**Kick-off: tethered inspection ROV with distance-lock sonar**

Ship surveyors, fish farms and dam owners now send divers to look at hulls, nets and concrete. They want a small camera vehicle that one person can launch from a quay and that stays a set distance from the surface it films. We will sell it through inspection-equipment dealers, 1,500 a year.

What it must do:

- Work at 100 m, in fresh water and in the sea, sealed to IP68 at that depth. The crew must be able to trim it neutral for either, at the waterside.
- Move along and turn about all three axes, each independently, and hold any attitude.
- Make 1 m/s ahead with the tether trailing.
- Hold a chosen distance from a wall, anywhere from 0.5 to 5 m.
- Record 4K video, with at least 5,000 lm of its own light. The microSD card must come out on deck without taking the vehicle apart.
- Run 1.5 hours at a mean draw of 104 W, from a 10.8 V battery on board.
- Go through a 400 × 300 mm opening with the sonar fitted, be no longer than 450 mm, and weigh under 6 kg.

What it must fit:

- Our handset and its 100 m tether: 4 mm thick, one data pair, four-pin M12 plug, breaking at 1,000 N. Crews will haul on it, so the vehicle must survive that pull.
- Our 12.6 V, 10 A charger, which uses the same plug.
- Our gripper and water sampler. They bolt on underneath with four M3 screws at 36 × 32 mm, and take up to 2 A at 9 to 12.6 V and RS-485 through a four-pin M12 plug. The sonar shares that place and comes off for them.

We assemble and test in house. Our regular suppliers cast, print, machine, form sheet, extrude, mould plastics and rubber, spin, weld, coat, and build boards and cable sets.

## Design

## What 100 m and six axes ask for

At 100 m the water presses with 10 bar, or 1 MPa. Independent motion along and about three axes needs at least six fixed, reversible thrusters. Neutral trim means that every gram needs its own displacement. The sea adds about 25 g of lift per litre, some 130 g on this vehicle.

| Choice | Taken | Rejected, and why |
|---|---|---|
| Body | Flooded plastic shell round a sealed metal cylinder | Sealed hull: even if round, a 2.5 mm wall at 110 mm radius carries 1 × 110 / 2.5 = 44 MPa, and this wide, flat shape would bend as well |
| Motor shafts | Flooded motors, no shaft seal | Dry motors: six running seals at 10 bar |
| Battery | Nine 21700 cells of 5.8 Ah, 3S3P: 9 × 3.6 × 5.8 = 188 Wh | Six give 125 Wh, 1.2 h. Twelve fill an 85 mm circle of the 94 mm bore and push the boards out |
| Tether anchor | Stem bolted to the core's rear cap | Anchor on the shell: 1,000 N on a 2.5 mm plastic skin |

## Six thrusters that don't fight each other

Two thrusters lie along the hull for surge and yaw. Four stand upright, canted 30°, for heave, sway, roll and pitch. The front pair leans inboard at the top and the rear pair outboard. With that, the roll levers of the two pairs (112 and 91 mm) add when sway and roll are separated. If both pairs leaned inboard they would subtract, leaving 46 mm instead of 203.

Each motor gives 60 / (2π × 450) = 0.021 N m/A, so 0.17 N m at 8 A, with no reducer. I expect 26 N at 3,800 rpm, to be tested.

- **Ahead:** two give 52 N standing still. The front fills about 60% of 0.33 × 0.215 m, so at 1 m/s drag is 0.5 × 1,000 × 0.043 = 21 N. The trailing tether adds about 6 N.
- **Up and sideways:** the controller holds the thrusters' total to 18 A, so four can't run flat out together. At 15 N each they give at most 52 N up or 30 N sideways, less what it takes to stay level.

Thrust passes from the rotor to flanged polymer bushes, or to a collar when reversed. On the collar it is 26 N / 38 mm² = 0.7 MPa at 1.2 m/s, lubricated only by water. That is a wear test, not a settled point.

## A cylinder that holds cells, boards and camera

The tube is 100 mm outside, with 3 mm walls at the seals and 1.5 mm between. The thin length is 134 mm and buckles at about 40 bar by the usual short-cylinder formula. Each cap has two 2 mm O-rings in a 1.6 mm gap, which is 20% squeeze. The 4 mm window spans 19 mm: 0.62 × 1 × (19/4)² = 14 MPa. The lamps' 2.5 mm glass carries more: 1.24 × 1 × (11.5/2.5)² = 26 MPa. Both are low for toughened glass, which bears about 120 MPa.

Cells lie low, boards above and below a tray. A metal bridge takes 17 W from the power and driver boards into the wet rear cap. I estimate a fall of 14 K, to be tested.

Two soldered battery tongues pass 2.2 mm from the front cap's rim. Touching it could short the pack and start a fire, so a 0.25 mm PET film is glued over that rim, all the way round below the tray.

The card sits on a small board that reaches down a port under the chin. One screwed cap opens it.

## The metal that carries thrust and tether

A bent 4 mm carrier on each side joins core, shell, lamp and two thrusters, so their thrust doesn't cross the skin. A 5 mm bracket carries the rear pair; it is screwed to the belly shell, so that thrust does.

The tether is knotted round the wing's stem, 12.5 mm above its seat. At the top of the narrow foot, 3.2 mm up, the moment is 1,000 × 9.3 mm and the section, less its holes, 378 mm³: 25 MPa in glass-filled PBT, which bears about 130 MPa. The two M4 screws share 1,000 × 12.5 / 4.8 = 2,600 N; their class, preload and the creep under their heads must be worked out before release. If the hull is wedged, four lugs pass the pull to the carriers; that path has to be tested.

## Floating level with or without the sonar

Foam of 0.2 g/cm³ fills the free room in the shell. The sonar has its own float, so taking it off leaves the trim alone. Two bays in the belly hold steel plates that each sink it by 8 g. Eight are fitted for fresh water, 16 more suit the sea, and there is room for 36. One screw clamps each stack from outside.

## Pieces, materials and processes

At 1,500 a year moulds are justified, most of all for the sixfold thruster parts. Machined metal needs no more than drilling jigs.

| Pieces | Material | Process | What it asks of the shape |
|---|---|---|---|
| Shells, nose, fairings, sonar covers, pod ends | PC-ABS | Injection moulded | Draft, near-even walls, vents on the pull |
| Ducts, motor bases, propellers, wing | PBT-GF30 | Injection moulded | Cross holes drilled, bearing bore reamed |
| Tube, caps, lamp bodies and rings, sonar can | Aluminium 6061-T6 | Turned, some milled, black anodised | Round seats for O-rings |
| Carriers, brackets, tray | Aluminium 5052-H32 | Laser-cut, bent where needed | Bend radius equal to thickness |
| Heat bridge; lugs and saddle | Aluminium 6063-T6; 6061-T6 | Sawn from extrusion | One constant section |
| Card cap, shafts; keel and trim plates | Stainless 316 | Turned; laser-cut | |
| Floats | Polyurethane foam | Moulded, sealed | Hollow on one side |
| Cell holders; strips; end and rim films | PC-ABS V0; copper; PET | Moulded; laser-cut | One holder and one film for both pack ends |

Bought: motors, bushes, cells, camera, LEDs, glass, transducer, wet sockets, glands, seals and screws.

## Twelve openings in one cap

Every cable, the depth sensor and the relief valve use the rear cap. Motors plug into six M12 power sockets; lamps and the tool port use three M8 ones. Wet cables are PUR-jacketed. Motor joints are potted in their bases. The tool port gives 2.5 A and is dead unless a tool answers.

## Building and opening it

1. Build and test thrusters and lamps on the bench.
2. Build tray, battery and boards onto the rear cap, slide on the tube, close the front and test under vacuum.
3. Lay floats and carriers in the upper shell; add four thrusters, lamps and core; plug in.
4. Fit tether socket, wing, nose and fairings.
5. Build the belly with the rear thrusters, plug it in and close it with eight screws.
6. Trim in a tank, then hang the sonar.

Card and sonar are reached from outside, and the trim once the sonar is off. Removing the belly reaches the plugs.

## Check against the brief

| Target | Verdict |
|---|---|
| 100 m, IP68 | To be tested; tube 40 bar, bought sockets 30 bar |
| Neutral in fresh water and sea | To be tested in a tank; 24 of 36 plates needed in the sea. The crew can change them at the waterside, with the sonar off |
| Six independent axes | Met by layout; control to be tested |
| 1 m/s ahead | To be tested; 27 N needed, 52 N standing still |
| 0.5 to 5 m distance | To be tested; transducer rated 0.4 to 6 m |
| 4K, 5,000 lm, card on deck | 4K and card met; light to be tested: the LEDs are rated 6,000 lm before losses in reflector and glass. If less than 83% gets out, they must be brighter |
| 1.5 h at 104 W | To be tested: 1.5 × 104 = 156 Wh is 83% of the pack's 188 Wh, and the other 17% has to cover age, cold and the cut-off at 9.3 V. Cells of 4.8 Ah would give 155.5 / 104 = 1.50 h only when new and emptied fully. Each cell must bear 9 A, and a third of the charger's 10 A; charging takes a fifth longer than with 4.8 Ah |
| 400 × 300 mm opening | Met: 331 × about 240 mm, with the sonar's cable |
| 450 mm long | Met: about 383 mm |
| Under 6 kg | Met: 4.9 kg specified; my sum with wiring is 5.2 kg, or 5.3 kg with the sea's plates |
| 1,000 N on the tether | Wing's stem holds on paper; its screws to be worked out, lugs and shell bosses to be tested |
| Handset's tether and 10 A charger | Met: one four-pin M12 socket, rated 12 A |
| Tools at 2 A, on four M3 screws | Screws and current met: threads at 36 × 32 mm, 2.5 A. Plug met: a four-pin M12 socket with a data pair; RS-485 to be tested with both tools. Voltage to be tested: the leads take about 0.1 V and, I estimate, the port's fuse, switch and contacts 0.2 V, so a pack emptied to 9 V would leave a tool 8.7 V. The pack's cut-off is therefore set at 9.3 V: 9.3 - 0.1 - 0.2 = 9.0 V, with nothing over. A test at 2 A with the thrusters at full draw must confirm that setting or raise it; it leaves a little charge unused |

Weak spots, still open:

- The centre of buoyancy is only about 0.7 mm above the centre of mass. That lets the vehicle hold any attitude, but it rights itself only feebly without power. The buyer must say if that will do.
- A rear duct's bracket yields at 19 N m, or 190 N on the far rim. The knocks it meets on a quay have to be agreed, and the bracket thickened if they are harder.
- The sonar's cable hangs about 25 mm below the sonar and can snag. It needs a guard or a higher route.
- Motors and lamps may run only seconds in air. The handset's lock keeps the motors off, and a cut-out beside each LED opens at 60 °C, since a lamp at 85 °C can burn a hand. To be tested: that it stays closed in warm water, and that ring and glass are then safe to touch in air. Unlocked motors can still run dry, so the controller needs a time limit for that.

design.py (build123d, millimetres) builds the pieces and their assembly, and ends with product, the parts list, where each made piece names the folder of its shop programs. Its other words: bodies: what moves as one, the first standing still; joins: how the copies of a body hold; joints: a tree, each at 0 in the pose drawn; order: each copy with the way it comes from, and how far; show: about six seconds of the product at work; yearly: how many are made in a year; spec: the ratings, loads, sizes and flows of such a product; drives: what moves each axis; balances: it walks, flies, swims or balances; harnesses: wires and cables with their ends, holds and runs, cut to length. Part 1 of 4:

FILE: design.py
"""Six-thruster inspection ROV with a distance-lock sonar: a flooded shell round a sealed core."""

import functools
import math

from build123d import *


# Hull frame: x to port, y aft from the nose, z up from the seam between the shells.
HOVER = 138  # height of that seam above the sonar's underside
SIDES = (1, -1)
WALL = 2.5
ROOT, BOWL_ROOT, RIB_ROOT, TAB_ROOT, CHEEK_BLEND = 1.2, 1, 0.8, 0.6, 4  # fillets inside the mouldings
SEAM = 0.4
FAR = 500

# ---------------------------------------------------------------- skin
# A profile is (greatest size, its station, fullness forward, fullness aft).
NOSE_Y, TAIL_Y = -3, 380
HULL_BEAM = (110.5, 160, (2, 2), (2.6, 2))
HULL_BACK = (54, 178, (1.95, 1.9), (2, 2))
HULL_BELLY = (72, 172, (1.9, 2.3), (1.9, 2.1))
BILGE = (150, 300, 0.6)  # between these stations the belly's section gets so much squarer
NOSE_DROOP, DROOP_LENGTH = 8, 60
SPINE_TOP, SPINE_FOOT, SPINE_HEIGHT, SPINE_FROM, SPINE_TO = 34, 39, 1.6, 36, 335
CHEEK_NOSE, CHEEK_Y, CHEEK_BEAM, CHEEK_HEIGHT = 12, 166, 152, (47.5, 50)
CHEEK_FADE = (120, 105)  # station and length over which the cheeks sink into the hull
CHEEK_STATIONS = (20, 204)
BROW_SEAM = [(0, 38), (34, 42), (60, 52), (84, 66), (104, 75), (124, 77), (150, 76)]  # x, y
FAIRING_SEAM = [(62, 40), (59.5, 24), (57.5, 14), (62, 0), (67.5, -12), (76, -24), (93, -40)]  # x, z
CORE_Z = -8
WINDOW = (55, 28.5, 3.5)  # width, height, corner
WINDOW_BEVEL = (69, 56, 10, 10)  # where it would reach the nose's tip: width, height, corner, rise of its middle
VENT_COUNT, VENT_PITCH, VENT_WIDTH, VENT_LENGTH, VENT_Z = 7, 6.6, 3, 9, -33.5
LAMP_X, LAMP_Y, LAMP_Z = 93.5, 70, -1.5
# Rings of the bowl round each lamp: radius, station, rake, sweep.
LAMP_BOWL = [(23, 5, 0, 0), (21, 62, 17, 12), (14.2, 66, 3, 1.5), (13.6, 72, 0, 0)]
BOWL_BACK = [(25, 5, 0, 0), (25, 62, 21.2, 15.2), (16.2, 67.2, 3, 1.5), (15.6, 69.7, 0, 0)]
LAMP_PLAY, SOCKET_FLOOR = 0.3, (-1.5, 10)  # round the lamp in its sleeve; where the floor turns forward, and how far
NOSE_GATE, FAIRING_GATE = ((-3, 3), (36.6, 38), (-49.3, -48)), ((122, 123.8), (75.4, 77), (-2, 2))  # flats at the seam
CARD_Y, CARD_D, CARD_GAP = 56, 27, 1.5

# ---------------------------------------------------------------- thrusters
CANT = 30
FRONT_THRUSTER, SURGE_THRUSTER, REAR_THRUSTER = (123.5, 144, 11), (110, 254, 40), (91, 346, -24)
DUCT_HALF, DUCT_R, DUCT_RIM_R, THROAT_R, MOUTH_R = 22, 37.4, 36, 33.6, 34.2
NEST_R = 38.4  # the hull's hollows round the ducts
SURGE_SCOOP = (76, 15)  # half length, radius at its ends
PAD_R, PAD_D, PAD_SCREWS = 48, 7, [(y, z) for y in (7, -7) for z in (-9, 1)]
STRUT_Z, FOOT_SCREW = -17.5, (35.3, 6)  # the hollow strut's foot has a screw on either side
POD_R, DOME_TIP, CONE_TIP = 16, -57, 48
POD_WALL, POD_FLOOR = 1.8, 2.3
POD_VENT, POD_NOTCH = 2.5, (4, 1.5, 45)  # the pod's ends flood by a hole in the tip and two notches in the rim: width, height, angle
DOME_CURVE = [(1, 0), (0.98, 0.55), (1, 0.85), (0.45, 1), (0, 1)]  # control points, as shares of radius and length
CONE_CURVE = [(1, 0), (0.99, 0.35), (0.95, 0.62), (0.3, 0.9), (0.08, 1), (0, 1)]
STRUT_ANGLES, STRUT_HALF, LEAD_WAY = (120, 240), 3.5, 5.4  # a third, hollow strut carries the motor's cable
POTTING = (30, 0.3)  # how far the resin runs along that strut, and its level under the rim
WEB = (-15, -12.5)  # the motor base's floor
BEARING_TUBE, BUSH = (10, 8.1), (4, 5.5, 6, 9.5, 0.75)  # tube: diameter, top; bush: bore, seat, length, flange, its thickness
GATE_DISC = 1.5  # as moulded, it closes the bearing tube's top
STATOR, ROTOR = (22, 7), (27.8, 22.8, -10.5, 9, 12.5)  # diameters and heights of the 2216 outrunner
STATOR_TERMINAL = ((7, 10), (-3, 3), (STRUT_Z - 2, WEB[1]))
SHAFT_D, SHAFT_SEAT_D, SHAFT_END, COLLAR = 3.96, 4.02, -28, (8, 5, -21.9)
SHAFT_HEAD, SHAFT_GROOVE = (5, 0.7), (3.5, 3)  # diameter and length; the set screw sits in the groove
HUB_TOP, HUB_SCREW_R = 14.7, 8
HUB_FILLET = 1  # at the blades' roots, and inside the cup over the rotor's rounded edge
DOME_LUG, DOME_SCREW_Z = (9, 14, 4, -27.5), -24  # the dome is screwed to a lug behind each solid strut: radii, width, tip
BLADES, BLADE_R, BLADE_PITCH, BLADE_Z, SPRUE_D = 3, 32.7, 60, 2, 3
BLADE_SHADOW = ((8, 0.5), (-13, 1.8))  # height, and margin round the blade's outline

# ---------------------------------------------------------------- chassis
PILOT_22, PILOT_29 = 1.75, 2.3  # holes for thread-forming screws 2.2 and 2.9
CARRIER_Z, CARRIER_T, FLANGE_CORNER, PLATE = 4, 4, 5, 3
RAIL_X, RAIL_HALF, RAIL_Y = 58, 7, (46, 300)
RAIL_TONGUE = (60, 69, 39)  # for the fairing's fork: inner and outer edge, station of its tip
LUG_Y, CARRIER_SCREW_Y = (87, 283), (120, 168, 228)
TIE_Y, TIE_SLOT = (186, 210, 252), (3.4, 6)
NOSE_SCREW = (55, 55)
SHELL_SCREWS = [(117.5, 86), (98, 200), (76, 295), (23, 368)]  # the first also holds the lamp fairing
TAB, RIB = 2.5, 1.5
NOSE_RIB_X, NOSE_RIB_Y, FAIRING_FORK, FAIRING_SLEEVE_Y = 16.5, 24, (62, 80, 44), 74
STERN_Z, STERN_T, STERN_SCREWS = -24, 5, [(14, 341), (22, 351)]
PAD_SHEET, PAD_HOLE = {"front": CARRIER_T, "surge": CARRIER_T, "rear": STERN_T}, 3.4  # each flange is bent to a radius of its thickness
MOUNT_X, MOUNT_Y, MOUNT_Z, KEEL_Z = 18, (180, 212), -72.5, -65.5
TETHER_PORT, ACCESSORY_PORT = (0, 357, 27, -30), (22, 328, -48, -163)  # x, y, z, tilt about x
DRAIN_X, DRAIN_Y, DRAIN = (-36, -27, -18, 18, 27, 36), 304, (3, 14, 1.4)
PORT_SEAT, PORT_WELL = 26, 22  # round a socket, outside and inside
CABLE_SLOT = (5.4, 4)  # the rear cables are laid into the stern bracket's forked flanges: width, reach into the base

# ---------------------------------------------------------------- wing
WING_SPAN, WING_CHORD, WING_Z, WING_T = 120, (272, 322), 53.5, 4
STEM, STEM_FOOT, STEM_SCREW_X, STEM_THREAD, WING_SEAT = (28, 15), (26, 9.6), 6, 8.3, 47  # the seat is a flat on the rear cap, so far above its axis
STEM_FLARE, STEM_FLOOR, STEM_WALL, STEM_FILLET = (3.2, 7.5), 9, 3, 0.9  # heights above the seat: the foot flares into the stem below the screws' heads

# ---------------------------------------------------------------- sonar
SONAR_Z, SONAR_FACE_R = -106, 13
SONAR_Y, SONAR_FORM = (126, 268), ((52, 50, 47), (33, 26, 17), (19, 28, 23))  # half width, height above and below: at the front, between, at the back
SONAR_BOSS = (198, 17, -138)  # station, radius, underside
BRACKET_Y, BRACKET_T = (171, 223), 2
SADDLE = (60, 9.5, 4, -86)  # width, height, wall, underside
SONAR_SCREW_X, SONAR_SCREW_Y, SIDE_SCREW_Y, SIDE_SCREW_Z, COVER_SEAT = 23, (177, 217), (187, 207), -80, 1.5
CAN_R, CAN_Y, CAN_GROOVES = 17, (146, 224), (160, 206)
SONAR_VENT_Y = (141, 159, 235)  # at the crowns ahead of the saddle and behind it

# ---------------------------------------------------------------- pressure core
CORE_R, BORE_R, SPIGOT_R, SPIGOT = 50, 47, 46.95, 18
TUBE_Y, FLANGE, FLAT = (92, 278), 10, 48
SEAL_AT, SEAL_GROOVE = (9, 14), (45.4, 2.7)  # from the flange; root radius and width for a 2 mm cord
TUBE_RELIEF = (48.5, 21, 31)  # radius of the bore between the seals, its distance from the rear and the front end; the tube buckles at 40 bar
TUBE_RAMP = 4  # each end of the relief slopes over this length, and lifts the pack's skids onto the land
TUBE_MOUTH = (47.5, 5.7)  # radius and length: the O-rings pass the screw holes untouched
TUBE_SCREWS, TUBE_SCREW_AT = (30, 150, 270), 4
LUG, LUG_SCREW_Z = (20, 3), (-3.5, -10.5)
NECK_R, NECK_BORE_R, NECK_Y, CAMERA_FLOOR_Y = 36, 28, (38, 70), 43
SNOUT, GLASS, GLASS_Y, APERTURE = (70, 38, 14), (53, 29, 6, 4), 16.5, (42, 19, 3.5, 9)
GLASS_GROOVE, RETAINER_T, RETAINER_SCREWS = (48, 24.4, 5.5, 2, 1.15), 2.5, (61, 9)
BEZEL_Y, BEZEL_MOUTH = (8, 12.5, 14), (50, 25, 2)
CARD_FLAT, CARD_LENGTH = 33, 20
CAMERA_POST_X, CAMERA_POST = 22, 10
# Holes of the rear cap, seen from ahead, about the core's axis.
MOTOR_HOLES = [(32.5, 3), (-32.5, 3), (29, -15), (-29, -15), (10, -6), (-10, -19)]  # front, surge, rear; port before starboard
LAMP_HOLES, ACCESSORY_HOLE = [(27, 19), (-27, 19)], (6, -32.5)
TETHER_HOLE, DEPTH_HOLE, VENT_HOLE = (0, 31), (-16, 29), (16, 29)
SMALL_PORTS, LARGE_PORTS = [*LAMP_HOLES, ACCESSORY_HOLE, DEPTH_HOLE, VENT_HOLE], [*MOTOR_HOLES, TETHER_HOLE]  # M8 x 1 and M10 x 1
TRAY_UP, TRAY_T, TRAY_Y, TRAY_HALF, TRAY_SCREW = 20, 2.5, (98, 247), 33, (14, 209)
TRAY_WINDOW = (193, 52, 16)  # station, width, length
# The heat bridge lies between power board and driver board; heights count from the tray's underside.
BRIDGE_HALF, BRIDGE_Y, BRIDGE_T, BRIDGE_FOOT, BRIDGE_SCREW = 20, (202, 216, 229.5), 8, (6.5, 20), (12, 5)  # stations: its nose, the tray's edge, the end of its land
GAP_PAD, GAP_PAD_X, STANDOFF_WELL = (13, 40, 1), 13.5, 9
STANDOFF, PCB, WASHER = 5, 1.6, (6, 2.7, 0.5)
CELL_D, CELL_LENGTH, CELL_TOP = 21.2, 70.4, (10, 0.3)  # a flat-top 21700 of IEC 61960
CELL_RING = (21, 11, 0.25)  # fish paper between the can's rim and the strip on each plus end
CELL_PITCH, CELL_Y, CELL_UP, CELL_PLAY = 22.4, 112.5, 6.5, 1
HOLDER_DEPTH, HOLDER_LIP, STRIP_T, INSULATOR_T = 9, 1.2, 0.3, 0.5
SKID_R, SKID_ANGLES = 46.7, (25, 155, 251, 289)  # they carry the pack in the tube
RIM_FILM = (46, 41, 0.25)  # between the front cap's rim and the pack's tongues: outer and inner radius, thickness
# Boards: width, length, station of the middle, mounting holes.
CONTROLLER = (54, 62, 131, [(x, y) for x in (-CELL_PITCH, CELL_PITCH) for y in (-26, 26)])
POWER_BOARD = (56, 62, 215, [(x, y) for x in (-24, 24) for y in (0, 27)])
DRIVER_BOARD = (68, 66, 237, [(-30, -29), (30, -29), (0, 29), (0, -2)])
SONAR_BOARD = (24, 44, 177, [(-8, -18.5), (8, -18.5)])
# Boards that stand across the camera's bay: their height above the core's axis takes the station's place.
COMPASS_BOARD = (26, 9, 20, [(-9.5, 0), (9.5, 0)])
CARD_BOARD = (15.8, 36, -34, [(-4, 14.5), (4, 14.5)])
LAMP_R, LAMP_RING_R, LAMP_GLASS, LAMP_LENGTH, LAMP_FLOOR = 15, 16.5, (28, 2.5), 27, 12
LAMP_SCREW_X, LAMP_SCREW_AT, LAMP_SCREW_SEAT, LAMP_LEAD = 9, 21.5, 12, 7.9
LED_POCKET, LED_WINDOW, LED_SCREW_X, LED_THREAD = (13.8, 17, 2), 10, 8.6, 3.8
LED = (13.5, 1, 9)  # the LED's side, thickness and luminous face: Zhaga book 12
LAMP_LIP, LAMP_BORE_R, LED_BOARD_T, REFLECTOR_GAP = 1.5, 11.5, 1, 0.3
SPIGOT_BORE, LENS_HOLE, LUG_WIDTH, BOARD_CORNER, SONAR_BOARD_UP = (38, 42), 20, 9.5, 2, -3.5
LENS_BAY = (30, 12)  # diameter, distance from the face
CARD_THREAD, CARD_BORE, CARD_PLUG, KEY_SLOT = 20, 16.5, 11, (14, 3, 1.5)
CARD_MOUTH, CARD_GROOVE = (22, 5.5), (19.7, 2.1, 3)  # the cap's seal: bore and its depth; root, width and depth of the groove's middle
CARD_SEAL = (22, 2, 1.15)  # seat of the port's O-ring: inner diameter, width, depth
SPANNER_HOLE = (3, 2, 3)  # in the port, for a pin spanner: diameter, depth, height
CAMERA_SCREWS = [(11, 11), (-11, 11), (11, -11), (-11, -11)]
PLATE_WINDOWS = [(-4, 14.4, 19), (23, 12, 16)]  # for the plugs of camera and compass: height of the middle, width, length
TONGUES = {"minus": (-28.5, -29), "low": (28.5, -29), "high": (39, -12), "plus": (-39, -12)}  # each strip's lead is soldered here, 6 mm clear of the cans
TONGUE_WIDTH, STRIP_PLAY, THERMISTOR, THERMISTOR_SPOT = 8, 0.4, (3.4, 6, 2), (19, -2)

# ---------------------------------------------------------------- floats, sockets and plugs
FLOAT_GAP = 0.4
UPPER_FLOAT = [(71, 62), (74, 87), (111, 87), (113, 93), (122, 95), (120, 108), (101, 186), (100, 194), (93, 196), (92, 206), (86, 222), (80, 232), (80, 289)]  # half outline
LOWER_FLOAT = [(40, 79), (78, 79), (88, 96), (100, 150), (100, 192), (91.5, 194), (91.5, 206), (102, 208), (100.5, 240), (95, 268), (90, 286), (69, 288), (69, 301), (52, 310), (40, 323)]
LOWER_FLOAT_Z, LOWER_FLOAT_STEP = -19, (286, -33)  # its top, and the station behind which it passes under the plugs at that height
# On the lower float: x, y, width, length, top
FLOAT_SHOULDERS = [(64.5, 103, 26, 20, 3), (64.5, 114, 25, 28, -12), (78, 198, 20, 68, 7), (92, 185, 18, 16, 6), (93, 220, 15, 22, 2), (60.5, 203, 18.5, 86, -6),
                   (58, 258, 13, 36, -12), (71.5, 238, 7.5, 32, 2), (91, 250, 11, 46, -12), (83, 276, 13, 18, 5)]
STERN_FLOAT = [(70, 290), (71, 301), (78, 303), (67, 324), (53, 345), (36, 361)]
# They hang down round the plugs and their cables: x, y, width, length, underside
STERN_FLOAT_LOBES = [(25, 344.5, 29, 30, 0), (23, 357.2, 24, 10, -14), (7.5, 365, 19, 11.6, -13), (10.5, 316, 11, 24, -3), (28, 326, 23, 11, 3), (50, 323, 18, 8, -2), (66, 310, 12, 12, -8)]
# Two bays in the belly, open from below, each hold a stack of 0 to 9 weights on either side
TRIM_Y, TRIM_COUNT, TRIM_Z, TRIM_PLAY, TRIM_FILLET = (135, 242), (2, 2), -61, 0.3, 0.8
TRIM_WEIGHT, TRIM_SCREW_X, TRIM_INSERT, TRIM_BOSS = (37, 32, 1), 31, (4, 3, 4), (7.6, 5.5)  # insert: seat, thread, length; boss: diameter, height
TRIM_BAY = (2 * TRIM_WEIGHT[0] + TRIM_PLAY + 2 * TRIM_FILLET, TRIM_WEIGHT[1] + 2 * TRIM_FILLET)
KEEL, BRACKET_FLAT, BRACKET_LEG = (45, 41), 28.3, 9
SOCKET_THREAD, SOCKET_FLANGE, SOCKET_BOOT = 16, (22, 2.5), (14, 9.5)  # diameters and lengths behind the shell
STUD_FLATS, FLANGE_FLATS, KEY_PLAY = 15, 19, 0.15  # both pairs of flats key a socket in its shell
TETHER_SOCKET, ACCESSORY_SOCKET, SOCKET_NUT, ACCESSORY_NUT = 9, 31, 3, 22
BULKHEAD = (4, 8.5, FLANGE)  # an M8 socket of the rear cap: hexagon, nose for the plug, stud
POWER_BULKHEAD = (14, 3.5, 12)  # a thruster's socket, M12 power of IEC 61076-2-111: across flats, hexagon, nose
POWER_PLUG, PLUG_ELBOW = (15.5, 4.5, 14.5), (13, 22.5, 17, 9)  # its nut: diameter, from, to; its elbow's diameter, and the boot's height, reach and diameter
MOTOR_CABLE, THIN_CABLE, PORT_CABLE = 4.8, 4, 6
PLUG_DROOP = {"front": 28, "surge": 12, "rear": 180, "lamp": 20}  # each cable leaves its plug so far below outboard
TETHER_PLUG, SONAR_PLUG = (13, 28, 4), (21, 50, 6)  # grip, length, cable

# ---------------------------------------------------------------- pins of the plugs
LINK_NETS = ["+5V", "+5V", "GND", "GND", "AUX_FAULT", "LAMPS", "AUX_ON", "GAUGE", "PAIR_A", "PAIR_B"]
DRIVER_NETS = [*[f"SCL{k}" for k in range(1, 7)], "DRIVE_SDA", "STOP", "FAULT", "GND"]
CAMERA_NETS = ["+5V", "GND", "ETH_TX+", "ETH_TX-", "ETH_RX+", "ETH_RX-", "CAM_RX", "CAM_TX"]
ACCESSORY_NETS, SENSOR_NETS = ["VAUX", "GND", "BUS_A", "BUS_B"], ["+3V3", "GND", "SDA", "SCL"]
TETHER_NETS, BALANCE_NETS = ["CHARGE", "GND", "PAIR_A", "PAIR_B"], ["PACK-", "NTC", "CELL1", "CELL2"]
CARD_NETS = ["DAT2", "DAT3", "CMD", "+3V3", "CLK", "GND", "DAT0", "DAT1"]  # the contacts of a microSD card
FEED_PADS = (11, -25, 8.8, 3)  # on the power board: middle, pitch, hole
LAMP_SOCKET = (15, 20, 4.32)  # on the power board: the pins' place, and the distance to the peg of a Micro-Fit header
MOTOR_AMPS = 8  # at full thrust; drivers, plugs and cables bear it without end
ACCESSORY_AMPS = 2.5  # what the accessory port gives a tool without end
DRIVER_ROWS = {"front": 19, "surge": -13, "rear": 3}  # along the driver board


# ================================================================ shapes that many pieces use
def spun(profile):
    """A solid of revolution about Z from (radius, height) corners."""
    with BuildPart() as part:
        with BuildSketch(Plane.XZ):
            Polygon(*profile, align=None)
        revolve(axis=Axis.Z)
    return part.part


def post(x, y, d, start, end, draft=0.5):
    """An upright round of diameter d at start, which grows by its draft toward end."""
    far = d / 2 + abs(end - start) * math.tan(math.radians(draft))
    return Pos(x, y) * spun([(0, start), (d / 2, start), (far, end), (0, end)])


def slab(x=(-FAR, FAR), y=(-FAR, FAR), z=(-FAR, FAR)):
    return Solid.make_box(*(max(v) - min(v) for v in (x, y, z)), Plane((min(x), min(y), min(z))))


def tapered(plane, width, height, corner, start, end, draft=1.0):
    """A rounded rectangle on a plane, drawn from start to end and growing by its draft."""
    grow = abs(end - start) * math.tan(math.radians(draft))
    with BuildPart() as part:
        for at, more in ((start, 0), (end, grow)):
            with BuildSketch(plane.offset(at)):
                RectangleRounded(width + 2 * more, height + 2 * more, corner + more)
        loft(ruled=True)
    return part.part


def rod(at, along, d, depth):
    return Solid.make_cylinder(d / 2, depth, Plane(at, z_dir=along))


def tapped(at, along, d, pitch, thread):
    """A blind tapped hole: the thread, the core hole beyond it and the drill's point."""
    core, deep = (d - pitch) / 2, thread + 2 * pitch
    return Plane(at, z_dir=along).location * spun([(0, -1), (d / 2, -1), (d / 2, thread), (core, thread), (core, deep), (0, deep + 0.6 * core)])


def polar(radius, angle):
    return radius * math.cos(math.radians(angle)), radius * math.sin(math.radians(angle))


def ahead(y, x=0.0, z=CORE_Z):
    """A frame at station y that looks forward: X to port, Y up."""
    return Plane((x, y, z), x_dir=(1, 0, 0), z_dir=(0, -1, 0))


def thruster(kind, side):
    """A thruster's frame: Z toward its pointed cone, X toward its mounting pad."""
    cos, sin = polar(1, CANT)
    rows = {"front": (FRONT_THRUSTER, (-cos, 0, -sin), (-sin, 0, cos)), "surge": (SURGE_THRUSTER, (-sin, 0, -cos), (0, 1, 0)), "rear": (REAR_THRUSTER, (-cos, 0, sin), (sin, 0, cos))}
    at, pad, axis = ((side * x, y, z) for x, y, z in rows[kind])
    return Plane(at, x_dir=pad, z_dir=axis).location


def port_place(port):
    return Pos(port[:3]) * Rot(port[3], 0, 0)


# ================================================================ the skin
def bulge(y, profile, wall=0.0):
    """Half size of the hull at station y."""
    size, peak, fore, aft = profile
    end, (a, b) = (NOSE_Y + wall, fore) if y < peak else (TAIL_Y - wall, aft)
    return (size - wall) * (1 - ((y - peak) / (end - peak)) ** a) ** (1 / b)


def smooth(points, closed=False):
    points = [Vector(p) for p in points]
    if not closed:
        return Edge.make_spline(points, parameters=list(range(len(points))))
    way = (points[1] - points[-1]) * (2 / 3) - (points[2] - points[-2]) / 12
    return Edge.make_spline([*points, points[0]], [way, way], parameters=list(range(len(points) + 1)), scale=False)


def hull_section(y, wall, spine):
    beam, back, belly = (bulge(y, profile, wall) for profile in (HULL_BEAM, HULL_BACK, HULL_BELLY))
    mid = -NOSE_DROOP * max(1 - y / DROOP_LENGTH, 0) ** 2
    bilge = 2 + BILGE[2] * math.sin(math.pi / 2 * min(max((y - BILGE[0]) / (BILGE[1] - BILGE[0]), 0), 1)) ** 2

    def point(turn, rise=0.0):
        across, up = math.sin(turn), math.cos(turn)
        full = 1 if up > 0 else (abs(across) ** bilge + abs(up) ** bilge) ** (-1 / bilge)
        return Vector(beam * across * full, y, mid + (back if up > 0 else belly) * up * full + rise)

    if not spine:
        return Wire([smooth([point(k * math.tau / 24) for k in range(24)], closed=True)])
    rise = SPINE_HEIGHT * max(1 - (2 * (y - SPINE_FROM) / (SPINE_TO - SPINE_FROM) - 1) ** 8, 0) ** 2
    top, foot = (math.asin(x / (beam**6 + 70**6) ** (1 / 6)) for x in (SPINE_TOP, SPINE_FOOT))
    flanks = smooth([point(foot + k * (math.tau - 2 * foot) / 22) for k in range(23)])
    crown = smooth([point(k * top / 2, rise) for k in range(-2, 3)])
    return Wire([flanks, Edge.make_line(flanks @ 1, crown @ 0), crown, Edge.make_line(crown @ 1, flanks @ 0)])


@functools.cache
def hull(wall=0.0, spine=False):
    """The teardrop, or what is left of it inside a wall."""
    middle, half = (NOSE_Y + TAIL_Y) / 2, (TAIL_Y - NOSE_Y) / 2 - wall
    return Solid.make_loft([hull_section(middle - half * math.cos(math.radians(a)), wall, spine) for a in range(6, 175, 7)])


@functools.cache
def cheeks(wall=0.0):
    """The flat, wide body that stands out of the teardrop as the two lamp pods."""
    reach = CHEEK_Y - CHEEK_NOSE - wall
    first, last = (math.acos((CHEEK_Y - y - wall) / reach) for y in CHEEK_STATIONS)
    rings = []
    for k in range(17):
        turn = first + (last - first) * k / 16
        y = CHEEK_Y - reach * math.cos(turn)
        run = max(y + wall / 2 - CHEEK_FADE[0], 0) / CHEEK_FADE[1]
        beam, above, below = ((size * (1 - run**3) - wall) * math.sin(turn) for size in (CHEEK_BEAM, *CHEEK_HEIGHT))
        ways = [(math.sin(n * math.tau / 24), math.cos(n * math.tau / 24)) for n in range(24)]
        rings.append(Wire([smooth([(beam * x, y, (above if z > 0 else below) * z) for x, z in ways], closed=True)]))
    return Solid.make_loft(rings)


@functools.cache
def bow(shift=0.0):
    """All that lies ahead of the seam over the brow."""
    line = [(-x, y + shift) for x, y in BROW_SEAM[:0:-1]] + [(x, y + shift) for x, y in BROW_SEAM]
    with BuildPart() as part:
        with BuildSketch():
            with BuildLine():
                Spline(line)
                Polyline(line[-1], (FAR, line[-1][1]), (FAR, -FAR), (-FAR, -FAR), (-FAR, line[0][1]), line[0])
            make_face()
        extrude(amount=FAR / 2, both=True)
    return part.part


def flank(side, shift=0.0, draft=0.0):
    """All that lies outboard of the seam between nose and lamp fairing."""
    line = [(side * (x + shift), z) for x, z in FAIRING_SEAM]
    with BuildPart() as part:
        with BuildSketch(Plane.XZ):
            with BuildLine():
                Spline(line)
                Polyline(line[-1], (side * 200, line[-1][1]), (side * 200, line[0][1]), line[0])
            make_face()
        extrude(amount=120, dir=(*polar(1, 90 + side * draft), 0))
    return part.part


def lamp_bowl(sections):
    rings = []
    for radius, y, rake, sweep in sections:
        ways = [polar(1, 90 + 22.5 * k) for k in range(16)]
        rings.append(Wire([smooth([(LAMP_X + radius * x, y + rake * x - sweep * x * x, LAMP_Z + radius * z) for x, z in ways], closed=True)]))
    return Solid.make_loft(rings, ruled=True)


def duct_notch(kind, side, wall=0.0):
    """The room that a canted duct and its stream take out of the hull."""
    with BuildPart() as part:
        with BuildSketch():
            with Locations((-40, 0)):
                SlotCenterToCenter(80, 2 * (NEST_R + wall))
        extrude(amount=80, both=True)
    return thruster(kind, side) * part.part


def surge_scoop(side, wall=0.0):
    half, end = SURGE_SCOOP
    with BuildPart() as part:
        with BuildSketch(Plane.XZ):
            with BuildLine():
                arc = ThreePointArc((-end - wall, -half), (-NEST_R - wall, 0), (-end - wall, half))
                Polyline(arc @ 1, (0, half + end + wall), (0, -half - end - wall), arc @ 0)
            make_face()
        revolve(axis=Axis.Z)
    return thruster("surge", side) * part.part


def port_post(port, d, start, end):
    """An upright round about the place where a socket's flange bears."""
    middle = (port_place(port) * Pos(0, 0, -PLATE)).position
    return post(middle.X, middle.Y, d, start, end, 2)


def port_seat(port, d, sink):
    """That round, cut off square to the socket's axis, sink below the seat of its nut."""
    z = port[2]
    way = math.copysign(1, z)
    return port_post(port, d, z + 12 * way, z - 14 * way).cut(port_place(port) * slab(z=(-sink, FAR)))


def port_key(port, flats):
    """All between the two upright walls that hold a socket by its flats."""
    middle, way = (port_place(port) * Pos(0, 0, -PLATE)).position, math.copysign(1, port[2])
    return tapered(Plane(middle), flats + KEY_PLAY, 2 * PORT_SEAT, 1, 10 * way, -14 * way, 0.6)


def port_well(port):
    return port_seat(port, PORT_WELL, PLATE) & port_key(port, FLANGE_FLATS)


def port_boss(port):
    """The wall round that well, as deep as the socket's flange."""
    return port_post(port, PORT_SEAT, port[2] - math.copysign(22, port[2]), port[2] + math.copysign(18, port[2])).cut(port_place(port) * slab(z=(-FAR, -PLATE - SOCKET_FLANGE[1])))


def port_hole(port):
    """The upright double-D hole that lets a tilted socket through its seat."""
    middle, r = (port_place(port) * Pos(0, 0, -PLATE / 2)).position, SOCKET_THREAD / 2 + KEY_PLAY
    cos, sin = (abs(v) for v in polar(1, port[3]))
    with BuildPart() as hole:
        for rise, more in ((9, 0), (-9, 0.2)):
            with BuildSketch(Plane(middle).offset(math.copysign(1, middle.Z) * rise)):
                Ellipse(r + more, r * cos + PLATE * sin / 2 + more)
        loft(ruled=True)
        add(port_key(port, STUD_FLATS), mode=Mode.INTERSECT)
    return hole.part


def vent(x, y, start, end):
    """A slot that lets air out and sand be flushed"""
    return tapered(Plane((x, y, 0)), *DRAIN, start, end, 0.6)


def drains(way):
    return [vent(x, DRAIN_Y, 28 * way, 62 * way) for x in DRAIN_X]


def both_sides(spots):
    return [(side * x, y) for x, y in spots for side in SIDES]


def trim_screw_spots():
    return both_sides([(TRIM_SCREW_X, y) for y in TRIM_Y])


def trim_bays(wall=0.0):
    with BuildPart() as bay:
        add(tapered(Plane.XY, TRIM_BAY[0] + 2 * wall, TRIM_BAY[1] + 2 * wall, 3 + wall, TRIM_Z + wall, -80))
        fillet(bay.edges().group_by(Axis.Z)[-1], TRIM_FILLET + wall / 4)
    return [Pos(0, y) * bay.part for y in TRIM_Y]


def blended(body, tools, radius=ROOT, mode=Mode.SUBTRACT):
    """A body less those tools, or with them, and a fillet where they meet it."""
    with BuildPart() as part:
        add(body)
        add(tools, mode=mode)
        fillet(part.edges(Select.NEW), radius)
    return part.part


# Each moulding is its outer form less the hollow behind it, and less the openings in its wall.
@functools.cache
def upper_shell_forms():
    rail, rail_spots = CARRIER_Z + CARRIER_T, both_sides([(RAIL_X, y) for y in LUG_Y + CARRIER_SCREW_Y])
    screws = [(x, y, TAB if k < 2 else 0) for k, (x, y) in enumerate(both_sides(SHELL_SCREWS))]
    bosses = [Pos(x, y, rail) * spun([(0, 0), (5.3, 0), (5.9, 45), (0, 45)]) for x, y in rail_spots] + [post(x, y, 6.6, foot, 50) for x, y, foot in screws]
    with BuildPart() as outer:
        add([hull(0, True), cheeks(), port_seat(TETHER_PORT, PORT_SEAT, 0)])
        add([surge_scoop(side) for side in SIDES], mode=Mode.SUBTRACT)
    room = blended(hull(WALL, True), cheeks(WALL), CHEEK_BLEND, Mode.ADD)
    room = blended(room, [surge_scoop(side, WALL) for side in SIDES])
    with BuildPart() as hollow:
        add(blended(room, bosses[:-2]))
        add([*bosses[-2:], port_boss(TETHER_PORT)], mode=Mode.SUBTRACT)
        add(port_well(TETHER_PORT))
        add([post(x, y, PILOT_29 + 0.1, foot, 50, -0.5) & room for x, y, foot in screws])
        add([Pos(x, y, rail) * spun([(0, 0), (2.5, 0), (2.5, 7), (2.2, 7), (1.7, 45), (0, 45)]) & room for x, y in rail_spots])
        for side in SIDES:
            add(duct_notch("rear", side))
            add(tapered(Plane((side * 62, REAR_THRUSTER[1], 0)), 24, 23, 2, 4.5, -2))  # notch for the rear duct's pad
        add([bow(), slab(z=(-FAR, 0))])
    return outer.part, hollow.part


def upper_shell_openings():
    pads = [tapered(Plane((side * 97, SURGE_THRUSTER[1] - 7.8, 0)), 34, 26.6, 3, -2, 30) for side in SIDES]  # open to the seam for the cable
    crown, stem = vent(0, HULL_BACK[1], HULL_BACK[0] - 6, HULL_BACK[0] + 6), tapered(Plane((0, LUG_Y[1], 0)), STEM[0] + 0.6, STEM[1] + 0.6, 7.3, 36, 60)
    return [*[duct_notch("front", side) for side in SIDES], *pads, port_hole(TETHER_PORT), *drains(1), crown, stem]


@functools.cache
def lower_shell_forms():
    mounts, towers = both_sides([(MOUNT_X, y) for y in MOUNT_Y]), [post(x, y, 10, 0, -80) for x, y in both_sides(SHELL_SCREWS)]
    with BuildPart() as outer:
        add([hull(), cheeks(), port_seat(ACCESSORY_PORT, PORT_SEAT, 0), *[post(x, y, 8, MOUNT_Z, -60, 0) for x, y in mounts]])
        add([duct_notch("rear", side) for side in SIDES], mode=Mode.SUBTRACT)
        add([*trim_bays(), *[post(x, y, 6.4, -WALL, -80) for x, y in both_sides(SHELL_SCREWS)]], mode=Mode.SUBTRACT)
    room = blended(hull(WALL).fuse(cheeks(WALL)), [duct_notch("rear", side, WALL) for side in SIDES])
    room = blended(room, [*trim_bays(WALL), *towers[:-2]])
    with BuildPart() as hollow:
        add(blended(room, [post(x, y, 9, KEEL_Z, -80, 0) for x, y in mounts], RIB_ROOT))
        add(port_boss(ACCESSORY_PORT), mode=Mode.SUBTRACT)
        add(port_well(ACCESSORY_PORT))
        add([*towers[-2:], *[post(x, y, TRIM_BOSS[0], TRIM_Z + TRIM_BOSS[1], TRIM_Z, 1) for x, y in trim_screw_spots()]], mode=Mode.SUBTRACT)
        add([post(x, y, 6.6, STERN_Z, -45).cut(post(x, y, PILOT_29 + 0.05, STERN_Z, -45, -0.6)) for x, y in both_sides(STERN_SCREWS)], mode=Mode.SUBTRACT)
        for side in SIDES:
            add(duct_notch("front", side))
            add(tapered(Plane((side * 52, REAR_THRUSTER[1], 0)), 30, 22.6, 2, -24, 2))  # notch for pad and cable
        add([bow(), slab(z=(0, FAR))])
    return outer.part, hollow.part


def lower_shell_openings():
    screws = [post(x, y, 3.2, 1, -WALL - 1) for x, y in both_sides(SHELL_SCREWS)] + [post(x, y, 3.4, -60, -80, 0) for x, y in keel_threads()]
    inserts = [post(x, y, TRIM_INSERT[0], TRIM_Z, TRIM_Z + 2 * TRIM_BOSS[1], -0.5) for x, y in trim_screw_spots()]
    return [*screws, *inserts, port_hole(ACCESSORY_PORT), *drains(-1), post(0, CARD_Y, CARD_D + 2 * CARD_GAP, -40, -70)]


def screw_tab(x, y, root, width, top):
    """A flat tongue that reaches aft from root to a screw at x, y."""
    return tapered(ahead(y + 5, x, top - TAB / 2), width, TAB - 0.2, 0.5, 0, y + 5 - root, 0.55)


def window_bevel(wall=0.0):
    """The flared rim round the window."""
    *mouth, rise = WINDOW_BEVEL
    with BuildPart() as bevel:
        for (width, height, corner), y, z in ((WINDOW, BEZEL_Y[0], CORE_Z), (mouth, NOSE_Y, CORE_Z + rise)):
            with BuildSketch(ahead(y + wall, 0, z)):
                RectangleRounded(width + wall, height + wall, corner + wall / 2)
        loft(ruled=True)
    return bevel.part


@functools.cache
def nose_forms():
    width, height, corner = WINDOW
    with BuildPart() as outer:
        add([hull(), slab(*NOSE_GATE)])
        add(tapered(ahead(BEZEL_Y[1]), width, height, corner, -1, 20), mode=Mode.SUBTRACT)
        add(window_bevel(), mode=Mode.SUBTRACT)
    with BuildPart() as ribs:  # they close round the camera's snout
        add([tapered(ahead(NOSE_RIB_Y, side * NOSE_RIB_X), RIB, 80, 0.3, 0, 24, 0.7) for side in SIDES] + [tapered(ahead(NOSE_RIB_Y), 124, RIB, 0.3, 0, 24, 0.7)])
        add(tapered(ahead(BEZEL_Y[1]), SNOUT[0] + 0.4, SNOUT[1] + 0.4, SNOUT[2], 0, -14, 0.9), mode=Mode.SUBTRACT)
    with BuildPart() as hollow:
        add(hull(WALL))
        add(ribs.part, mode=Mode.SUBTRACT)
        add(tapered(ahead(BEZEL_Y[1]), width + 4, height + 4, corner + 2, 0, 20), mode=Mode.SUBTRACT)  # the collar that traps the bezel
        add(window_bevel(WALL), mode=Mode.SUBTRACT)
        add([*[flank(side, SEAM, 0.8) for side in SIDES], slab(y=(0, FAR), z=(-200, 200)).cut(bow(-SEAM))])
        add([screw_tab(side * (NOSE_SCREW[0] - 0.6), NOSE_SCREW[1], 15, 9, CARRIER_Z + 0.05) for side in SIDES], mode=Mode.SUBTRACT)
    return outer.part, hollow.part


def nose_openings():
    return [tapered(ahead(24, (k - VENT_COUNT // 2) * VENT_PITCH, VENT_Z), VENT_WIDTH - 0.2, VENT_LENGTH, 1.3, 0, 26, 0.6) for k in range(VENT_COUNT)]


def lamp_socket():
    """The bore of a fairing's sleeve; inboard its floor follows the brow seam."""
    bore, floor, (knee, sweep) = LAMP_RING_R + LAMP_PLAY, LAMP_Y - LAMP_PLAY, SOCKET_FLOOR
    with BuildPart() as socket:
        with BuildSketch(Plane((LAMP_X, 0, LAMP_Z))) as plan:
            Polygon((-20, floor - sweep), (knee, floor), (20, floor), (20, FAIRING_SLEEVE_Y), (-20, FAIRING_SLEEVE_Y), align=None)
            fillet(plan.vertices().sort_by(Axis.X)[2], 6)
        extrude(amount=20, both=True)
        add(ahead(FAIRING_SLEEVE_Y, LAMP_X, LAMP_Z).location * spun([(0, 0), (bore, 0), (bore - 0.5, 32), (0, 32)]), mode=Mode.INTERSECT)
        fillet([edge for edge in socket.edges() if edge.center().Y < LAMP_Y], RIB_ROOT)
    return socket.part


@functools.cache
def fairing_forms():
    """It is held at three places: a fork on the carrier's end, a sleeve on the lamp and a screwed tab."""
    inner, beyond, end = FAIRING_FORK
    sleeve_r = LAMP_RING_R + LAMP_PLAY + RIB
    fork = [tapered(ahead(end, (inner + beyond) / 2, CARRIER_Z + CARRIER_T / 2 + side * (CARRIER_T / 2 + 1.35)), beyond - inner, 2, 0.3, 0, 22, 0.8) for side in SIDES]
    with BuildPart() as outer:
        add([cheeks(), slab(*FAIRING_GATE)])
        add(lamp_bowl(LAMP_BOWL), mode=Mode.SUBTRACT)
    room = blended(blended(cheeks(WALL - 0.3), lamp_bowl(BOWL_BACK), BOWL_ROOT), fork, TAB_ROOT)
    room += slab((-200, 190), (5, 220), (-100, 100)).cut(flank(1, -SEAM / 2, -0.8) & bow(-SEAM))
    with BuildPart() as hollow:
        add(blended(room, ahead(FAIRING_SLEEVE_Y, LAMP_X, LAMP_Z).location * spun([(0, 0), (sleeve_r, 0), (sleeve_r + 0.5, 32), (0, 32)]), RIB_ROOT))
        add(screw_tab(SHELL_SCREWS[0][0] - 1.4, SHELL_SCREWS[0][1], 62, 9, TAB), mode=Mode.SUBTRACT)
        add(lamp_socket())
    return outer.part, hollow.part


def moulding(forms, *drilled):
    outer, hollow = forms
    with BuildPart() as part:
        add(outer)
        for tool in (hollow, *drilled):
            add(tool, mode=Mode.SUBTRACT)
    return part.part


def mirrored(shape, plane=Plane.YZ):
    with BuildPart() as part:
        add(shape)
        mirror(about=plane, mode=Mode.REPLACE)
    return part.part


def make_upper_shell():
    return moulding(upper_shell_forms(), upper_shell_openings())


def make_lower_shell():
    return moulding(lower_shell_forms(), lower_shell_openings())


def make_nose_shell():
    return moulding(nose_forms(), nose_openings(), *[rod((x, y, 0), (0, 0, 1), 3.4, 8) for x, y in both_sides([NOSE_SCREW])])


@functools.cache
def make_port_fairing():
    return moulding(fairing_forms(), rod((*SHELL_SCREWS[0], -1), (0, 0, 1), 3.2, 5))


def make_starboard_fairing():
    return mirrored(make_port_fairing())


# ================================================================ thrusters
def bore_radius(z):
    return THROAT_R + (MOUTH_R - THROAT_R) * abs(z) / (DUCT_HALF - 1)


def duct_ring():
    lip = DUCT_HALF - 1
    with BuildPart() as ring:
        with BuildSketch(Plane.YZ):
            with BuildLine():
                Polyline((MOUTH_R, -lip), (THROAT_R, 0), (MOUTH_R, lip))
                ThreePointArc((DUCT_RIM_R, -lip), (DUCT_R, 0), (DUCT_RIM_R, lip))
                for end in SIDES:
                    ThreePointArc((MOUTH_R, end * lip), ((MOUTH_R + DUCT_RIM_R) / 2, end * (lip + 0.8)), (DUCT_RIM_R, end * lip))
            make_face()
        revolve(axis=Axis.Z)
    return ring.part


def strut_seats():
    """The frames of the screws that hold a motor base in its duct; the last two go into the hollow strut's foot."""
    radial = [Plane((*polar(DUCT_RIM_R, a), STRUT_Z), z_dir=(*polar(1, a), 0)) for a in STRUT_ANGLES]
    return radial + [Plane((FOOT_SCREW[0], side * FOOT_SCREW[1], STRUT_Z), z_dir=(1, 0, 0)) for side in SIDES]


def strut_holes(d, start, depth):
    return [rod(seat.origin + seat.z_dir * start, -seat.z_dir, d, depth) for seat in strut_seats()]


def dome_seats():
    """The frames of the dome's two screws. They face outboard, where a driver reaches them on the finished vehicle."""
    return [Plane((*polar(POD_R, a), DOME_SCREW_Z), z_dir=(*polar(1, a), 0)) for a in STRUT_ANGLES]


def dome_holes(d, start, depth):
    return [rod(seat.origin + seat.z_dir * start, -seat.z_dir, d, depth) for seat in dome_seats()]


def duct_side_holes():
    pilots = [Plane.YZ.location * post(y, z, PILOT_29 + 0.1, PAD_R + 1, MOUTH_R + 2, -0.5) for y, z in PAD_SCREWS]
    seats = [seat.location * post(0, 0, 4.6, 0, 4, 1) for seat in strut_seats()[2:]]
    return [*pilots, *seats, rod((THROAT_R - 1, 0, STRUT_Z), (1, 0, 0), LEAD_WAY, 8)]


@functools.cache
def duct_skirt():
    """The wall that lines the hull's notch above and below the port front duct."""
    with BuildPart() as skirt:
        add(Rot(0, 0, 180) * spun([(MOUTH_R + 0.2, 0), (MOUTH_R + 0.9, 70), (NEST_R - 0.9, 70), (NEST_R - 0.3, 0), (NEST_R - 0.9, -70), (MOUTH_R + 0.9, -70)]))
        add(slab(x=(-FAR, 2)), mode=Mode.SUBTRACT)
        add(thruster("front", 1).inverse() * hull().fuse(cheeks()), mode=Mode.INTERSECT)
    return skirt.part


def duct_blank(skirted):
    with BuildPart() as part:
        add([duct_ring(), *([duct_skirt()] if skirted else [])])
        add([Plane.YZ.location * post(y, z, PAD_D, PAD_R, MOUTH_R + 1, 1) for y, z in PAD_SCREWS])
        add(duct_side_holes(), mode=Mode.SUBTRACT)
        add([Rot(0, 0, a) * tapered(Plane((DUCT_RIM_R + 2, 0, STRUT_Z)), 3.95, 5, 0.3, 2.3, -6, 0.7) for a in STRUT_ANGLES], mode=Mode.SUBTRACT)  # seats for the struts' screws
    return part.part


def duct(skirted=False):
    with BuildPart() as part:
        add(duct_blank(skirted))
        add(strut_holes(2.4, 1, 5), mode=Mode.SUBTRACT)
    return part.part


def make_stern_duct():
    return duct()


@functools.cache
def make_port_duct():
    return duct(skirted=True)


def make_starboard_duct():
    return mirrored(make_port_duct(), Plane.XZ)


@functools.cache
def motor_base_blank():
    low, high, (tube_d, tube_top), seat = STRUT_Z - STRUT_HALF, WEB[1], BEARING_TUBE, BUSH[1] / 2
    with BuildPart() as base:
        for angle in STRUT_ANGLES:
            with Locations(Rot(0, 0, angle)):
                add(tapered(Plane((25, 0, 0)), 22, 2.6, 0.5, high, low, -1))
                add(tapered(Plane((32, 0, 0)), 10, 4.4, 1.5, high, low, -1))
        add(tapered(Plane((25, 0, 0)), 22, LEAD_WAY + 3.2, 0.5, high, low, -1))
        add(tapered(Plane((32, 0, 0)), 11, 2 * FOOT_SCREW[1] + 4.6, 1.5, high, low, -1))
        add(spun([(0, low), (bore_radius(low) - 0.05, low), (bore_radius(high) - 0.05, high), (0, high)]), mode=Mode.INTERSECT)
        add(spun([(seat - 0.2, low), (tube_d / 2 - 0.1, low), (tube_d / 2, WEB[0]), (POD_R - 2.1, WEB[0]), (POD_R - 2, low), (POD_R - 0.1, low), (POD_R, high),
                  (tube_d / 2, high), (tube_d / 2 - 0.2, tube_top), (0, tube_top), (0, tube_top - GATE_DISC), (seat - 0.5, tube_top - GATE_DISC)]))
        inner, outer, width, tip = DOME_LUG
        for angle in STRUT_ANGLES:
            with Locations(Rot(0, 0, angle)):
                add(tapered(Plane(((inner + outer) / 2, 0, 0)), outer - inner, width, 1.2, tip, WEB[0] + 1, 0.6))
                add(tapered(Plane((outer, 0, 0)), 2.4, 2.6, 0.5, low, WEB[0] + 1, 0.6))  # it ties the lug to the cup's wall
        add(tapered(Plane((25, 0, 0)), 26, LEAD_WAY, 0.5, WEB[0], low - 1), mode=Mode.SUBTRACT)
        add(tapered(Plane((8.5, 0, 0)), 3.4, 6.4, 0.5, high, WEB[0] - 1), mode=Mode.SUBTRACT)  # the stator's terminal keys into this
    return base.part


def make_motor_base():
    with BuildPart() as base:
        add(motor_base_blank())
        add([*strut_holes(PILOT_22, 0, 7.3), *dome_holes(PILOT_22, 0, 8)], mode=Mode.SUBTRACT)
        Hole(BUSH[1] / 2)  # H7, one bore for both bushes
    return base.part


def make_motor_potting():
    """Resin fills the base's cup and the hollow strut, over the solder joints and the end of the cable's jacket."""
    reach, level = POTTING
    low = STRUT_Z - STRUT_HALF + level
    with BuildPart() as resin:
        add([sleeve(2 * POD_R - 2, BEARING_TUBE[0] - 1, low, WEB[0]), slab((POD_R - 3, reach), (-LEAD_WAY / 2 - 0.5, LEAD_WAY / 2 + 0.5), (low, WEB[0]))])
        for solid in (motor_base_blank(), slab(*STATOR_TERMINAL), rod((STATOR_TERMINAL[0][1], 0, STRUT_Z), (1, 0, 0), MOTOR_CABLE + 0.3, reach)):
            add(solid, mode=Mode.SUBTRACT)
    return resin.part


def blade_sheet(under=None):
    """The twisted plate that a blade is cut from; with under, all from its middle down to that height."""
    rings = []
    for x in (11, 17, 23, 29, 35):
        spots = [(y, BLADE_Z + BLADE_PITCH * math.atan2(y, x) / math.tau, 0.5 + (37 - x) / 26 * (1 - (y / 13) ** 2)) for y in (-13, -6.5, 0, 6.5, 13)]
        back = smooth([(x, y, z + half * (under is None)) for y, z, half in spots])
        face = smooth([(x, y, z - half if under is None else under) for y, z, half in spots[::-1]])
        rings.append(Wire([back, Edge.make_line(back @ 1, face @ 0), face, Edge.make_line(face @ 1, back @ 0)]))
    return Solid.make_loft(rings)


def blade_outline(more=0.0):
    with BuildSketch() as outline:
        with Locations((24, 0)):
            Ellipse(12 + more, 11 + more)
        Circle(BLADE_R + more, mode=Mode.INTERSECT)
    return outline.sketch


def blade_plan():
    with BuildPart() as plan:
        extrude(blade_outline(), amount=30, both=True)
    return plan.part


def blade_shadow():
    """All that lies under a blade's middle; its side leans, as the mould's halves shut on it."""
    with BuildPart() as shadow:
        for z, more in BLADE_SHADOW:
            with BuildSketch(Plane.XY.offset(z)):
                add(blade_outline(more))
        loft(ruled=True)
        add(blade_sheet(WEB[1]), mode=Mode.INTERSECT)
    return shadow.part.solid()

@functools.cache
def make_right_propeller():
    can_r, skirt, seat = ROTOR[0] / 2, WEB[1] + 1, ROTOR[4]
    with BuildPart() as propeller:
        add([post(0, 0, 2 * POD_R, HUB_TOP, skirt, 0.9), post(0, 0, SPRUE_D, HUB_TOP + 1.2, HUB_TOP, 1)])
        with PolarLocations(0, BLADES):
            add(blade_shadow().cut(post(0, 0, 2 * POD_R - 0.6, skirt - 2, HUB_TOP, 0.9)), mode=Mode.SUBTRACT)  # under a blade the draft runs the other way
            add(blade_sheet() & blade_plan())
        fillet([edge for edge in propeller.edges(Select.NEW) if edge.length > 3 * HUB_FILLET], HUB_FILLET)
        add(post(0, 0, 2 * can_r + 0.1, seat, skirt, 0.7), mode=Mode.SUBTRACT)
        fillet(propeller.edges(Select.LAST).filter_by(GeomType.CIRCLE).sort_by(Axis.Z)[-1], HUB_FILLET)
        add(post(0, 0, SHAFT_HEAD[0] + 0.5, seat + SHAFT_HEAD[1] + 0.15, seat - 1, 2), mode=Mode.SUBTRACT)  # it traps the shaft's head
        add(spun([(12.7, HUB_TOP), (POD_R - POD_WALL - 0.1, HUB_TOP), (POD_R - POD_WALL - 0.3, HUB_TOP + 1.2), (12.8, HUB_TOP + 1.2)]))  # pilot for the cone
        with Locations((0, HUB_SCREW_R, seat), (0, -HUB_SCREW_R, seat)):
            Cylinder(1.35, 6, mode=Mode.SUBTRACT)
    return propeller.part


def make_left_propeller():
    return mirrored(make_right_propeller(), Plane.XZ)


def pod_end(foot, tip, fullness, wall):
    way, r = math.copysign(1, tip - foot), POD_R - wall
    length = tip - way * wall - foot
    with BuildPart() as part:
        with BuildSketch(Plane.XZ):
            with BuildLine():
                Bezier([(r * across, foot + length * along) for across, along in fullness])
                Polyline((0, foot + length), (0, foot), (r, foot))
            make_face()
        revolve(axis=Axis.Z)
    return part.part


def pod_cap_forms(foot, tip, fullness, pockets=()):
    """A hollow end of the pod; each screw pocket is (place, room for the head, hole)."""
    way = math.copysign(1, tip - foot)
    with BuildPart() as outer:
        add(pod_end(foot, tip, fullness, 0))
        for y, head_d, hole_d in pockets:
            add([post(0, y, head_d, foot + way * POD_FLOOR, tip, 0.6), post(0, y, hole_d, foot, foot + way * POD_FLOOR)], mode=Mode.SUBTRACT)
        add(post(0, 0, POD_VENT, tip - way * 2 * POD_WALL, tip + way, 1), mode=Mode.SUBTRACT)
    with BuildPart() as hollow:
        add(pod_end(foot, tip, fullness, POD_WALL))
        for y, head_d, _ in pockets:
            add(post(0, y, head_d + 2.8, foot, tip, 0.6), mode=Mode.SUBTRACT)
        width, height, angle = POD_NOTCH
        add(Rot(0, 0, angle) * tapered(Plane.XY, 2 * POD_R + 4, width, 0.5, foot + way * height, foot - way, 3))
        add(slab(z=(foot, -way * FAR)))
    return outer.part, hollow.part


def dome_forms():
    return pod_cap_forms(STRUT_Z - STRUT_HALF, DOME_TIP, DOME_CURVE)


def cone_forms():
    return pod_cap_forms(HUB_TOP, CONE_TIP, CONE_CURVE, [(side * HUB_SCREW_R, 5, 2.7) for side in SIDES])


def make_pod_dome():
    return moulding(dome_forms(), *dome_holes(2.4, 1, 4))


def make_pod_cone():
    return moulding(cone_forms())


# ================================================================ wing
@functools.cache
def wing_forms():
    """The screws clamp the whole of the narrow foot, so that only the full stem is bent."""
    foot, stem, (lead, trail) = CORE_Z + WING_SEAT, Plane((0, LUG_Y[1], 0)), WING_CHORD
    with BuildPart() as outer:
        for z, inset in ((WING_Z, 0), (WING_Z + 1.2, 0.03), (WING_Z + 3, 1.8), (WING_Z + WING_T, 5)):
            with BuildSketch(Plane.XY.offset(z)) as plan:
                half = [(20, lead + inset), (WING_SPAN / 2 - inset, lead + 16 + inset), (WING_SPAN / 2 - inset, trail - inset)]
                Polygon(*half, *[(-x, y) for x, y in half[::-1]], align=None)
                fillet(plan.vertices(), 12 - inset)
        loft(ruled=True)
        for rise, (width, length), corner in ((0, STEM_FOOT, 2), (STEM_FLARE[0], STEM_FOOT, 2), (STEM_FLARE[1], STEM, 7), (WING_Z - foot, STEM, 7)):
            with BuildSketch(stem.offset(foot + rise)):
                RectangleRounded(width + rise / 40, length + rise / 40, corner + rise / 80)
        loft(ruled=True)
        add(tapered(stem, 2.4, 5.6, 1, foot + STEM_FLOOR - STEM_WALL, foot), mode=Mode.SUBTRACT)  # it cores the foot between the screws
    with BuildPart() as hollow:
        add(tapered(stem, STEM[0] - 2 * STEM_WALL, STEM[1] - 2 * STEM_WALL, 4, foot + STEM_FLOOR, WING_Z + 10))
        fillet(hollow.edges().group_by(Axis.Z)[0], STEM_FILLET)
    return outer.part, hollow.part


def wing_screw_holes():
    return [post(side * STEM_SCREW_X, LUG_Y[1], 4.3, CORE_Z + WING_SEAT, WING_Z, 0.6) for side in SIDES]


def make_wing():
    return moulding(wing_forms(), *wing_screw_holes())


# ================================================================ sonar
def squircle(angle, fullness):
    x, y = polar(1, angle)
    full = (abs(x) ** fullness + abs(y) ** fullness) ** (1 / fullness)
    return x / full, y / full


@functools.cache
def sonar_body(wall=0.0):
    rings, (front, back) = [], SONAR_Y
    for angle in range(30, 151, 6):
        along, share = squircle(angle, 6)
        run = (1 - along) / 2
        beam, above, below = (((1 - run) ** 2 * a + 2 * run * (1 - run) * b + run**2 * c - wall) * share for a, b, c in SONAR_FORM)
        y = front + wall + (back - front - 2 * wall) * run
        rings.append(Wire([smooth([(beam * x, y, SONAR_Z + (above if z > 0 else below) * z) for x, z in (squircle(90 + 15 * n, 2.8) for n in range(24))], closed=True)]))
    with BuildPart() as body:
        add(Solid.make_loft(rings))
        with BuildSketch(Plane.YZ):
            ends = [(front + wall + 0.5 + abs(z) / 40, SONAR_Z + z) for z in (40, 0, -40)] + [(back - wall - 0.5 - abs(z) / 40, SONAR_Z + z) for z in (-40, 0, 40)]
            Polygon(*ends, align=None)
        extrude(amount=60, both=True, mode=Mode.INTERSECT)
    return body.part


def sonar_notches():
    """For the transducer's face and for the cable."""
    return [rod((0, SONAR_Y[0] + 7, SONAR_Z), (0, -1, 0), 2 * SONAR_FACE_R + 0.4, 30), rod((0, SONAR_Y[1] - 7, SONAR_Z), (0, 1, 0), 9, 30)]


def sonar_hollow(way, solids, *rooms):
    """The room in one sonar cover, with two cradles that catch the can's grooves."""
    with BuildPart() as room:
        add([sonar_body(WALL), *rooms])
        add(solids, mode=Mode.SUBTRACT)
    with BuildPart() as hollow:
        add(blended(room.part, [tapered(Plane((0, y, SONAR_Z)), 38, 1.5, 0.5, 0, 40 * way, 0.55) for y in CAN_GROOVES], RIB_ROOT))
        add([rod((0, y - 5, SONAR_Z), (0, 1, 0), 2 * CAN_R - 1.5, 10) for y in CAN_GROOVES])
        add([*sonar_notches(), slab(z=(SONAR_Z, -way * FAR))])
    return hollow.part


@functools.cache
def sonar_top_forms():
    spots, well = both_sides([(SONAR_SCREW_X, y) for y in SONAR_SCREW_Y]), Plane((0, sum(BRACKET_Y) / 2, SADDLE[3]))
    length = BRACKET_Y[1] - BRACKET_Y[0] + 1
    with BuildPart() as outer:
        add(sonar_body())
        add([tapered(well, 120, length, 2, 0, 20, 2), *[post(x, y, 3.3, SONAR_Z - 1, SADDLE[3]) for x, y in spots]], mode=Mode.SUBTRACT)
    gap = tapered(Plane((0, CAN_GROOVES[0], 0)), DRAIN[0] + 0.4, 6, 0.5, MOUNT_Z, SONAR_Z, 0.6) & sonar_body(WALL + 0.3)  # in the cradle, under a vent
    return outer.part, sonar_hollow(1, [tapered(well, 120, length + 2 * WALL, 2, -WALL, 20, 2), *[post(x, y, 7.4, SONAR_Z, SADDLE[3]) for x, y in spots]]) + gap


@functools.cache
def sonar_bottom_forms():
    spots, (y, radius, under) = both_sides([(SONAR_SCREW_X, y) for y in SONAR_SCREW_Y]), SONAR_BOSS
    with BuildPart() as outer:
        add(blended(sonar_body(), Pos(0, y, under) * spun([(0, 0), (radius - 1, 0), (radius + 2, 2), (radius + 14, 6), (radius + 22, 21), (0, 21)]), mode=Mode.ADD))
        for spot in spots:
            add([post(*spot, 6.2, SONAR_Z - COVER_SEAT, under - 5), post(*spot, 3.3, SONAR_Z + 1, SONAR_Z - COVER_SEAT)], mode=Mode.SUBTRACT)
    towers = [post(*spot, 9.6, SONAR_Z, under) for spot in spots]
    dish = Pos(0, y, under + WALL) * spun([(0, 0), (radius - 2, 0), (radius + 1, 2), (radius + 12.4, 5.8), (radius + 19, 18), (0, 18)])
    return outer.part, sonar_hollow(-1, towers, dish)


def sonar_top_openings():
    return [vent(0, y, SONAR_Z + CAN_R, MOUNT_Z) for y in SONAR_VENT_Y]


def sonar_bottom_openings():
    y, _, under = SONAR_BOSS
    return [vent(0, y - WALL, under + 2 * WALL, under - 1)]


def make_sonar_top_cover():
    return moulding(sonar_top_forms(), sonar_top_openings())


def make_sonar_bottom_cover():
    return moulding(sonar_bottom_forms(), sonar_bottom_openings())
